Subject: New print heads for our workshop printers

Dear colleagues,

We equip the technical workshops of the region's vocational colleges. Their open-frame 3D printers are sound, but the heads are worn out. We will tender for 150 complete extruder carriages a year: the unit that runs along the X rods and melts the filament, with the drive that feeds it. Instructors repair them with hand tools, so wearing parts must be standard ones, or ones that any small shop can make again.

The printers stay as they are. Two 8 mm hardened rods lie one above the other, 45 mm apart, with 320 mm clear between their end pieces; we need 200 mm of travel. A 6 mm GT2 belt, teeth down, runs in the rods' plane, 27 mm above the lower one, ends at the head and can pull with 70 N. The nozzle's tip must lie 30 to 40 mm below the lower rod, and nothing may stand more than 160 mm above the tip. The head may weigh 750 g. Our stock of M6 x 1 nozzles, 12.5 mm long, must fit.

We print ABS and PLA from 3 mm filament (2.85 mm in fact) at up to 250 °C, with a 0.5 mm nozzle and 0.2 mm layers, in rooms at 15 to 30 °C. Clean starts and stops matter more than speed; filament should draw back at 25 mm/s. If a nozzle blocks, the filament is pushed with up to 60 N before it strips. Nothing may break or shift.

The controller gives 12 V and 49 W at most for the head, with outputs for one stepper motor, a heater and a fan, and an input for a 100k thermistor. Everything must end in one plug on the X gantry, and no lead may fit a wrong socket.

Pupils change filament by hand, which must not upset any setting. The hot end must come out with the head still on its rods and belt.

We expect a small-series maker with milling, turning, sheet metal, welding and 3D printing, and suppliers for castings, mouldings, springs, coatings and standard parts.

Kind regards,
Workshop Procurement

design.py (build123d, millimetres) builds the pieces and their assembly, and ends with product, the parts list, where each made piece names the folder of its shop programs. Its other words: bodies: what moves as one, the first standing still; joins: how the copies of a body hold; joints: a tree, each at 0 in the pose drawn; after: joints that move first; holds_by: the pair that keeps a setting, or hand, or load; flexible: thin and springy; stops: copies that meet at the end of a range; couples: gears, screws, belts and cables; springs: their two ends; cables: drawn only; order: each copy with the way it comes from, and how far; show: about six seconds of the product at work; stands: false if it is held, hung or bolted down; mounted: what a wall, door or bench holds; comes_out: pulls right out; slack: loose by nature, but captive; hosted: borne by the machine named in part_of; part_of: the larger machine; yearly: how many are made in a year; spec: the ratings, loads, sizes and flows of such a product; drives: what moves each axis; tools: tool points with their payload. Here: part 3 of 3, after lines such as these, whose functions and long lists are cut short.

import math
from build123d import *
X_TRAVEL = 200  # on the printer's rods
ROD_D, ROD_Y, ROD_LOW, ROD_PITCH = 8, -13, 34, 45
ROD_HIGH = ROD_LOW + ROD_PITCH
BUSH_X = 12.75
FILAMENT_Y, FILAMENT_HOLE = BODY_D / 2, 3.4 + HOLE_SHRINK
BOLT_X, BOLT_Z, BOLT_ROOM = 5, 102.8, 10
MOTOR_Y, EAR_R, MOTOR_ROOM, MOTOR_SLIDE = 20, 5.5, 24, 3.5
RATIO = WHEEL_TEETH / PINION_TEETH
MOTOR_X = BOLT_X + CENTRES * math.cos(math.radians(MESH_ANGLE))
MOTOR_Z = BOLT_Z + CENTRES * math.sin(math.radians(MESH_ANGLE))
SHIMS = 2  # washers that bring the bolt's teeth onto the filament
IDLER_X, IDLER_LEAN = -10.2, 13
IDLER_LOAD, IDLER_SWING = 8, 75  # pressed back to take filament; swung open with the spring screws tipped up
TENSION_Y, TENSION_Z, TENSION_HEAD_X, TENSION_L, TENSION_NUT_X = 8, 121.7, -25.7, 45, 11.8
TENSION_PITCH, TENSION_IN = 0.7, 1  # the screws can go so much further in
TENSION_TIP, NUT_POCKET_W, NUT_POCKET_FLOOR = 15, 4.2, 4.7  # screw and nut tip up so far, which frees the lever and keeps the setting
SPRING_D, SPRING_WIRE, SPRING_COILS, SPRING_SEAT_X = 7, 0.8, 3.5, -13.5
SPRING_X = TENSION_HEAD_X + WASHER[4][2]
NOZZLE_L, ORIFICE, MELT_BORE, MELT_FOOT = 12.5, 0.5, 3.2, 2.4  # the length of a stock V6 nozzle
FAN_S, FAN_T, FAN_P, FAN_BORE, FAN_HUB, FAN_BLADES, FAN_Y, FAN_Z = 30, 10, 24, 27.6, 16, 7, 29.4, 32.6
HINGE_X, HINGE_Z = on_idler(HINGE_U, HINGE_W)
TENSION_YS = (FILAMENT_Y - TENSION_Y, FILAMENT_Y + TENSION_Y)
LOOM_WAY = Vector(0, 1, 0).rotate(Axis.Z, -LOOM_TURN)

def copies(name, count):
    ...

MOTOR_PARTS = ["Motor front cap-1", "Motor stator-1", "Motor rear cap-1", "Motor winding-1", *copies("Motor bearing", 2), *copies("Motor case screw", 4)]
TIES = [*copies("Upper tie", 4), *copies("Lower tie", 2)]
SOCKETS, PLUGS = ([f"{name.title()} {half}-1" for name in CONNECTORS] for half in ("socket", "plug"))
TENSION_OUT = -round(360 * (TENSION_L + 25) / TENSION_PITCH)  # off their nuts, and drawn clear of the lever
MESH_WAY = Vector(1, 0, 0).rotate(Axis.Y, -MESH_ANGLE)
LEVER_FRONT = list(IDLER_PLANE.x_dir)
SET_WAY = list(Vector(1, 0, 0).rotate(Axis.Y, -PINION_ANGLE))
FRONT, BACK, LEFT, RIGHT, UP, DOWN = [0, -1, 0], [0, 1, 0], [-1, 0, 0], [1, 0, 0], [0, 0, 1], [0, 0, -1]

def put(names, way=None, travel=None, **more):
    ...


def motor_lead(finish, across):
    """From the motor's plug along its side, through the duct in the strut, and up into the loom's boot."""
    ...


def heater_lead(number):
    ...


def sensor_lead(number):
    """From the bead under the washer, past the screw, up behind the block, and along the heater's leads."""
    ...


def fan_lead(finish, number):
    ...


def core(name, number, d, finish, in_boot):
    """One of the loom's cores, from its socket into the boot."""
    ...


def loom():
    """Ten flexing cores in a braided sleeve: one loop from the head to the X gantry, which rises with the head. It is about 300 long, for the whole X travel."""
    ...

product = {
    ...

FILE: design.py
    "joints": [
        # rods, belt, X motor and the ends of the travel are the printer's, and the head has no drive for this axis
        {"name": "x", "type": "slide", "on": "printer", "moves": "head", "at": [BUSH_X, ROD_Y, ROD_HIGH], "axis": RIGHT, "range": [-X_TRAVEL / 2, X_TRAVEL / 2], "hosted": True},
        {"name": "feed", "type": "hinge", "on": "head", "moves": "drive bolt", "at": [BOLT_X, FILAMENT_Y, BOLT_Z], "axis": FRONT},
        {"name": "motor", "type": "hinge", "on": "head", "moves": "motor shaft", "at": [MOTOR_X, MOTOR_Y, MOTOR_Z], "axis": FRONT},
        # each nut rocks loosely in its pocket, captive on its screw, so that a finger tips screw and spring up out of the lever's slot
        *[{"name": f"release {k}", "type": "hinge", "on": "head", "moves": f"rocker {k}", "at": [TENSION_NUT_X, y, TENSION_Z], "axis": BACK, "range": [0, TENSION_TIP],
           "slack": True, "holds_by": "hand"} for k, y in enumerate(TENSION_YS, 1)],
        *[{"name": f"tension {k}", "type": "screw", "on": f"rocker {k}", "moves": f"tensioner {k}", "at": [TENSION_NUT_X, y, TENSION_Z], "axis": RIGHT, "pitch": TENSION_PITCH,
           "range": [TENSION_OUT, round(360 * TENSION_IN / TENSION_PITCH)], "comes_out": True, "holds_by": [f"Spring screw-{k}", f"Tension nut-{k}"]} for k, y in enumerate(TENSION_YS, 1)],
        # with the screws down, it goes back against the springs by 11 degrees at most
        {"name": "idler", "type": "hinge", "on": "head", "moves": "idler", "at": [HINGE_X, FILAMENT_Y, HINGE_Z], "axis": FRONT, "range": [0, IDLER_SWING],
         "after": {"release 1": TENSION_TIP, "release 2": TENSION_TIP}},
        {"name": "roller", "type": "hinge", "on": "idler", "moves": "idler roller", "at": [IDLER_X, FILAMENT_Y, BOLT_Z], "axis": FRONT},
        {"name": "fan", "type": "hinge", "on": "head", "moves": "fan rotor", "at": [0, FAN_Y, FAN_Z], "axis": BACK},
    ],
    "stops": [{"joint": "idler", "at": at, "between": ["Idler lever-1", "Body-1"]} for at in (0, IDLER_SWING)],
    "couples": [{"follows": "motor", "drive": "feed", "ratio": -RATIO, "between": ["Pinion-1", "Large gear-1"]}],
    "springs": [{"copy": f"Spring-{k + 1}", "from": [f"tensioner {k + 1}", [SPRING_X, y, TENSION_Z]], "to": ["idler", [SPRING_SEAT_X, y, TENSION_Z]]} for k, y in enumerate(TENSION_YS)],
    "drives": [
        # through 47 : 9 at 90 %, with the driver capped at 1 A: 0.21 N m once it turns, and 0.25 N m from rest; 500 rpm at the motor
        {"joint": "feed", "by": ["Motor stator-1", "Motor rotor-1"], "rated": 0.98, "peak": 1.17, "speed": 575, "brake": False},
        {"joint": "fan", "by": ["Fan frame-1", "Fan rotor-1"], "rated": 0.0003, "peak": 0.0006, "speed": 51000, "brake": False},
    ],
    "tools": [{"on": "Nozzle-1", "at": [0, FILAMENT_Y, 0], "payload_kg": 0.3}],  # the drag of filament and loom
    # Supply: 12 V, 30 A from the printer's power supply, through its controller, which is not part of the head; the mains switch cuts every drive.
    # Motor: two phases from the controller's chopper driver, four wires to the motor's own plug (3 A). It runs open loop, with no brake or encoder.
    #   The driver is set to 1 A: 2.8 W warm the case by 25 K, which the ABS plate and pinion bear. It is capped there, without peaks, as 1.7 A would take the head past 49 W.
    # Heater: 12 V, 3.3 A from the controller's fused hot-end switch, two wires and the heater plug (5 A); the firmware cuts it on a sensor fault or runaway.
    # Thermistor: two wires and the sensor plug to the controller's 5 V divider input. Fan: 12 V, 0.07 A, on whenever the block is hot, two wires and the fan plug.
    "cables": [
        *[motor_lead(f"{colour} plastic", (i / 2, 0, k / 2)) for colour, i, k in (("black", -1, -1), ("green", 1, -1), ("red", -1, 1), ("blue", 1, 1))],
        heater_lead(0), heater_lead(1), sensor_lead(0), sensor_lead(1), fan_lead("red plastic", 0), fan_lead("black plastic", 1),
        core("heater", 0, 1.6, "red plastic", (-0.8, 1.5)), core("heater", 1, 1.6, "red plastic", (0.8, 1.5)),
        core("sensor", 0, 1, "white plastic", (-0.9, 0)), core("sensor", 1, 1, "white plastic", (-2, 0.3)),
        core("fan", 0, 1, "red plastic", (-0.8, -1.9)), core("fan", 1, 1, "black plastic", (-1.6, -1)),
        loom(),
    ],
    "order": [
        put("Body-1"),
        put(["Outer ring-1", "Inner ring-1"], FRONT, 12),
        put(["Outer ring-2", "Inner ring-2"], BACK, 12),
        put(copies("Tension nut", 2), UP, 15),
        put(copies("Retaining insert", 2), BACK, 10),
        put(copies("Guard insert", 2), BACK, 10),
        put("Holder nut-1", UP, 8),
        {"group": "roller", "steps": [put(["Outer ring-3", "Inner ring-3"]), put("Idler axle-1", BACK, 20)]},
        {"group": "idler", "steps": [put("Idler lever-1"), put("@roller", LEVER_FRONT, 30), put("Hinge nut-1", FRONT, 8)]},
        put("@idler", LEFT, 35),
        put("Hinge screw-1", BACK, 30),
        {"group": "pinion", "steps": [put("Pinion-1"), put("Pinion nut-1", FRONT, 10)]},
        {"group": "motor", "steps": [put([*MOTOR_PARTS, "Motor rotor-1"]), put("@pinion", BACK, 25), put("Set screw-1", SET_WAY, 12)]},
        put("@motor", FRONT, 50),
        put(copies("Motor washer", 3), BACK, 8),
        put(copies("Motor screw", 3), BACK, 15),
        # the motor is fast on its stops; the gear slides sideways into the herringbone, and then takes its bolt
        *[put(f"Bolt washer-{k + 1}", BACK, 10) for k in range(SHIMS)],
        put("Large gear-1", path=[list(MESH_WAY * -5), [0, 25, 0]]),
        put("Hobbed bolt-1", BACK, 60),
        put(f"Bolt washer-{SHIMS + 1}", FRONT, 15),
        put("Bolt nut-1", FRONT, 15),
        put("Gear guard-1", BACK, 30),
        put(copies("Guard screw", 2), BACK, 25),
        *[step for k in (1, 2) for step in (
            {"group": f"sprung screw {k}", "steps": [put(f"Spring screw-{k}"), put(f"Spring washer-{k}", RIGHT, 50), put(f"Spring-{k}", RIGHT, 50)]},
            put(f"@sprung screw {k}", LEFT, 50))],
        {"group": "carriage", "steps": [put("Carriage-1"), put(copies("Carriage nut", 2), FRONT, 18), put(copies("Ball bush", 3), FRONT, 18), put(TIES, in_place="tied")]},
        put("@carriage", FRONT, 30),
        put(copies("Carriage screw", 2), BACK, 55),
        {"group": "heater", "steps": [put("Heater block-1"), put("Heat break-1", UP, 10), put("Nozzle-1", DOWN, 12), put("Heater cartridge-1", RIGHT, 20),
                                      put("Clamp screw-1", DOWN, 15), put("Thermistor-1", LEFT, 8), put("Sensor washer-1", LEFT, 5), put("Sensor screw-1", LEFT, 8)]},
        {"group": "hot end", "steps": [put("Heat sink-1"), put("@heater", DOWN, 20), put("Liner-1", UP, 35)]},
        put("@hot end", DOWN, 70),
        put("Hot end clamp-1", BACK, 25),
        put(copies("Retaining screw", 2), BACK, 15),
        {"group": "cooler", "steps": [put("Fan shroud-1"), put(["Fan frame-1", "Fan rotor-1"], BACK, 15), put(copies("Fan screw", 4), BACK, 18)]},
        put("@cooler", BACK, 35),
        {"group": "loom", "steps": [put("Loom holder-1"), put(SOCKETS, UP, 20), put("Loom boot-1", LEFT, 10), put(copies("Loom tie", 2), in_place="tied")]},
        put("@loom", path=[[0, 0, -1], [0, 55, 0]]),
        put("Holder screw-1", DOWN, 25),
        put(PLUGS, DOWN, 10),
        put("Motor plug-1", BACK, 10),
        put("Lead tie-1", in_place="tied"),
        put("Loom plug-1", list(LOOM_WAY), 15),
    ],
    "show": [
        {"move": {"idler": IDLER_LOAD}, "seconds": 0.6},
        {"move": {"idler": 0}, "seconds": 0.4},
        {"move": {"x": -70, "feed": 90, "roller": -30, "fan": 720}, "seconds": 1.2},
        {"move": {"x": 70, "feed": 270, "roller": -90, "fan": 2160}, "seconds": 2.2, "steady": True},
        {"move": {"feed": 225, "roller": -75, "fan": 2520}, "seconds": 0.4},
        {"move": {"x": 0, "feed": 360, "roller": -120, "fan": 3240}, "seconds": 1.2},
    ],
    "spec": {
        "grams": 600,
        "size": [None, None, 145],
        "volts": 12,
        "watts": 45,  # with the driver capped at 1 A, and the motor's work on the filament
        "hot": {"Heater cartridge-1": 250},
        # the teeth slip on the filament at about 60 N, an estimate
        "loads": [{"joint": "feed", "newton_metres": 0.22}, {"on": "Nozzle-1", "newtons": 60, "way": DOWN, "at": [0, FILAMENT_Y, MELT_FOOT]}],
    },
}
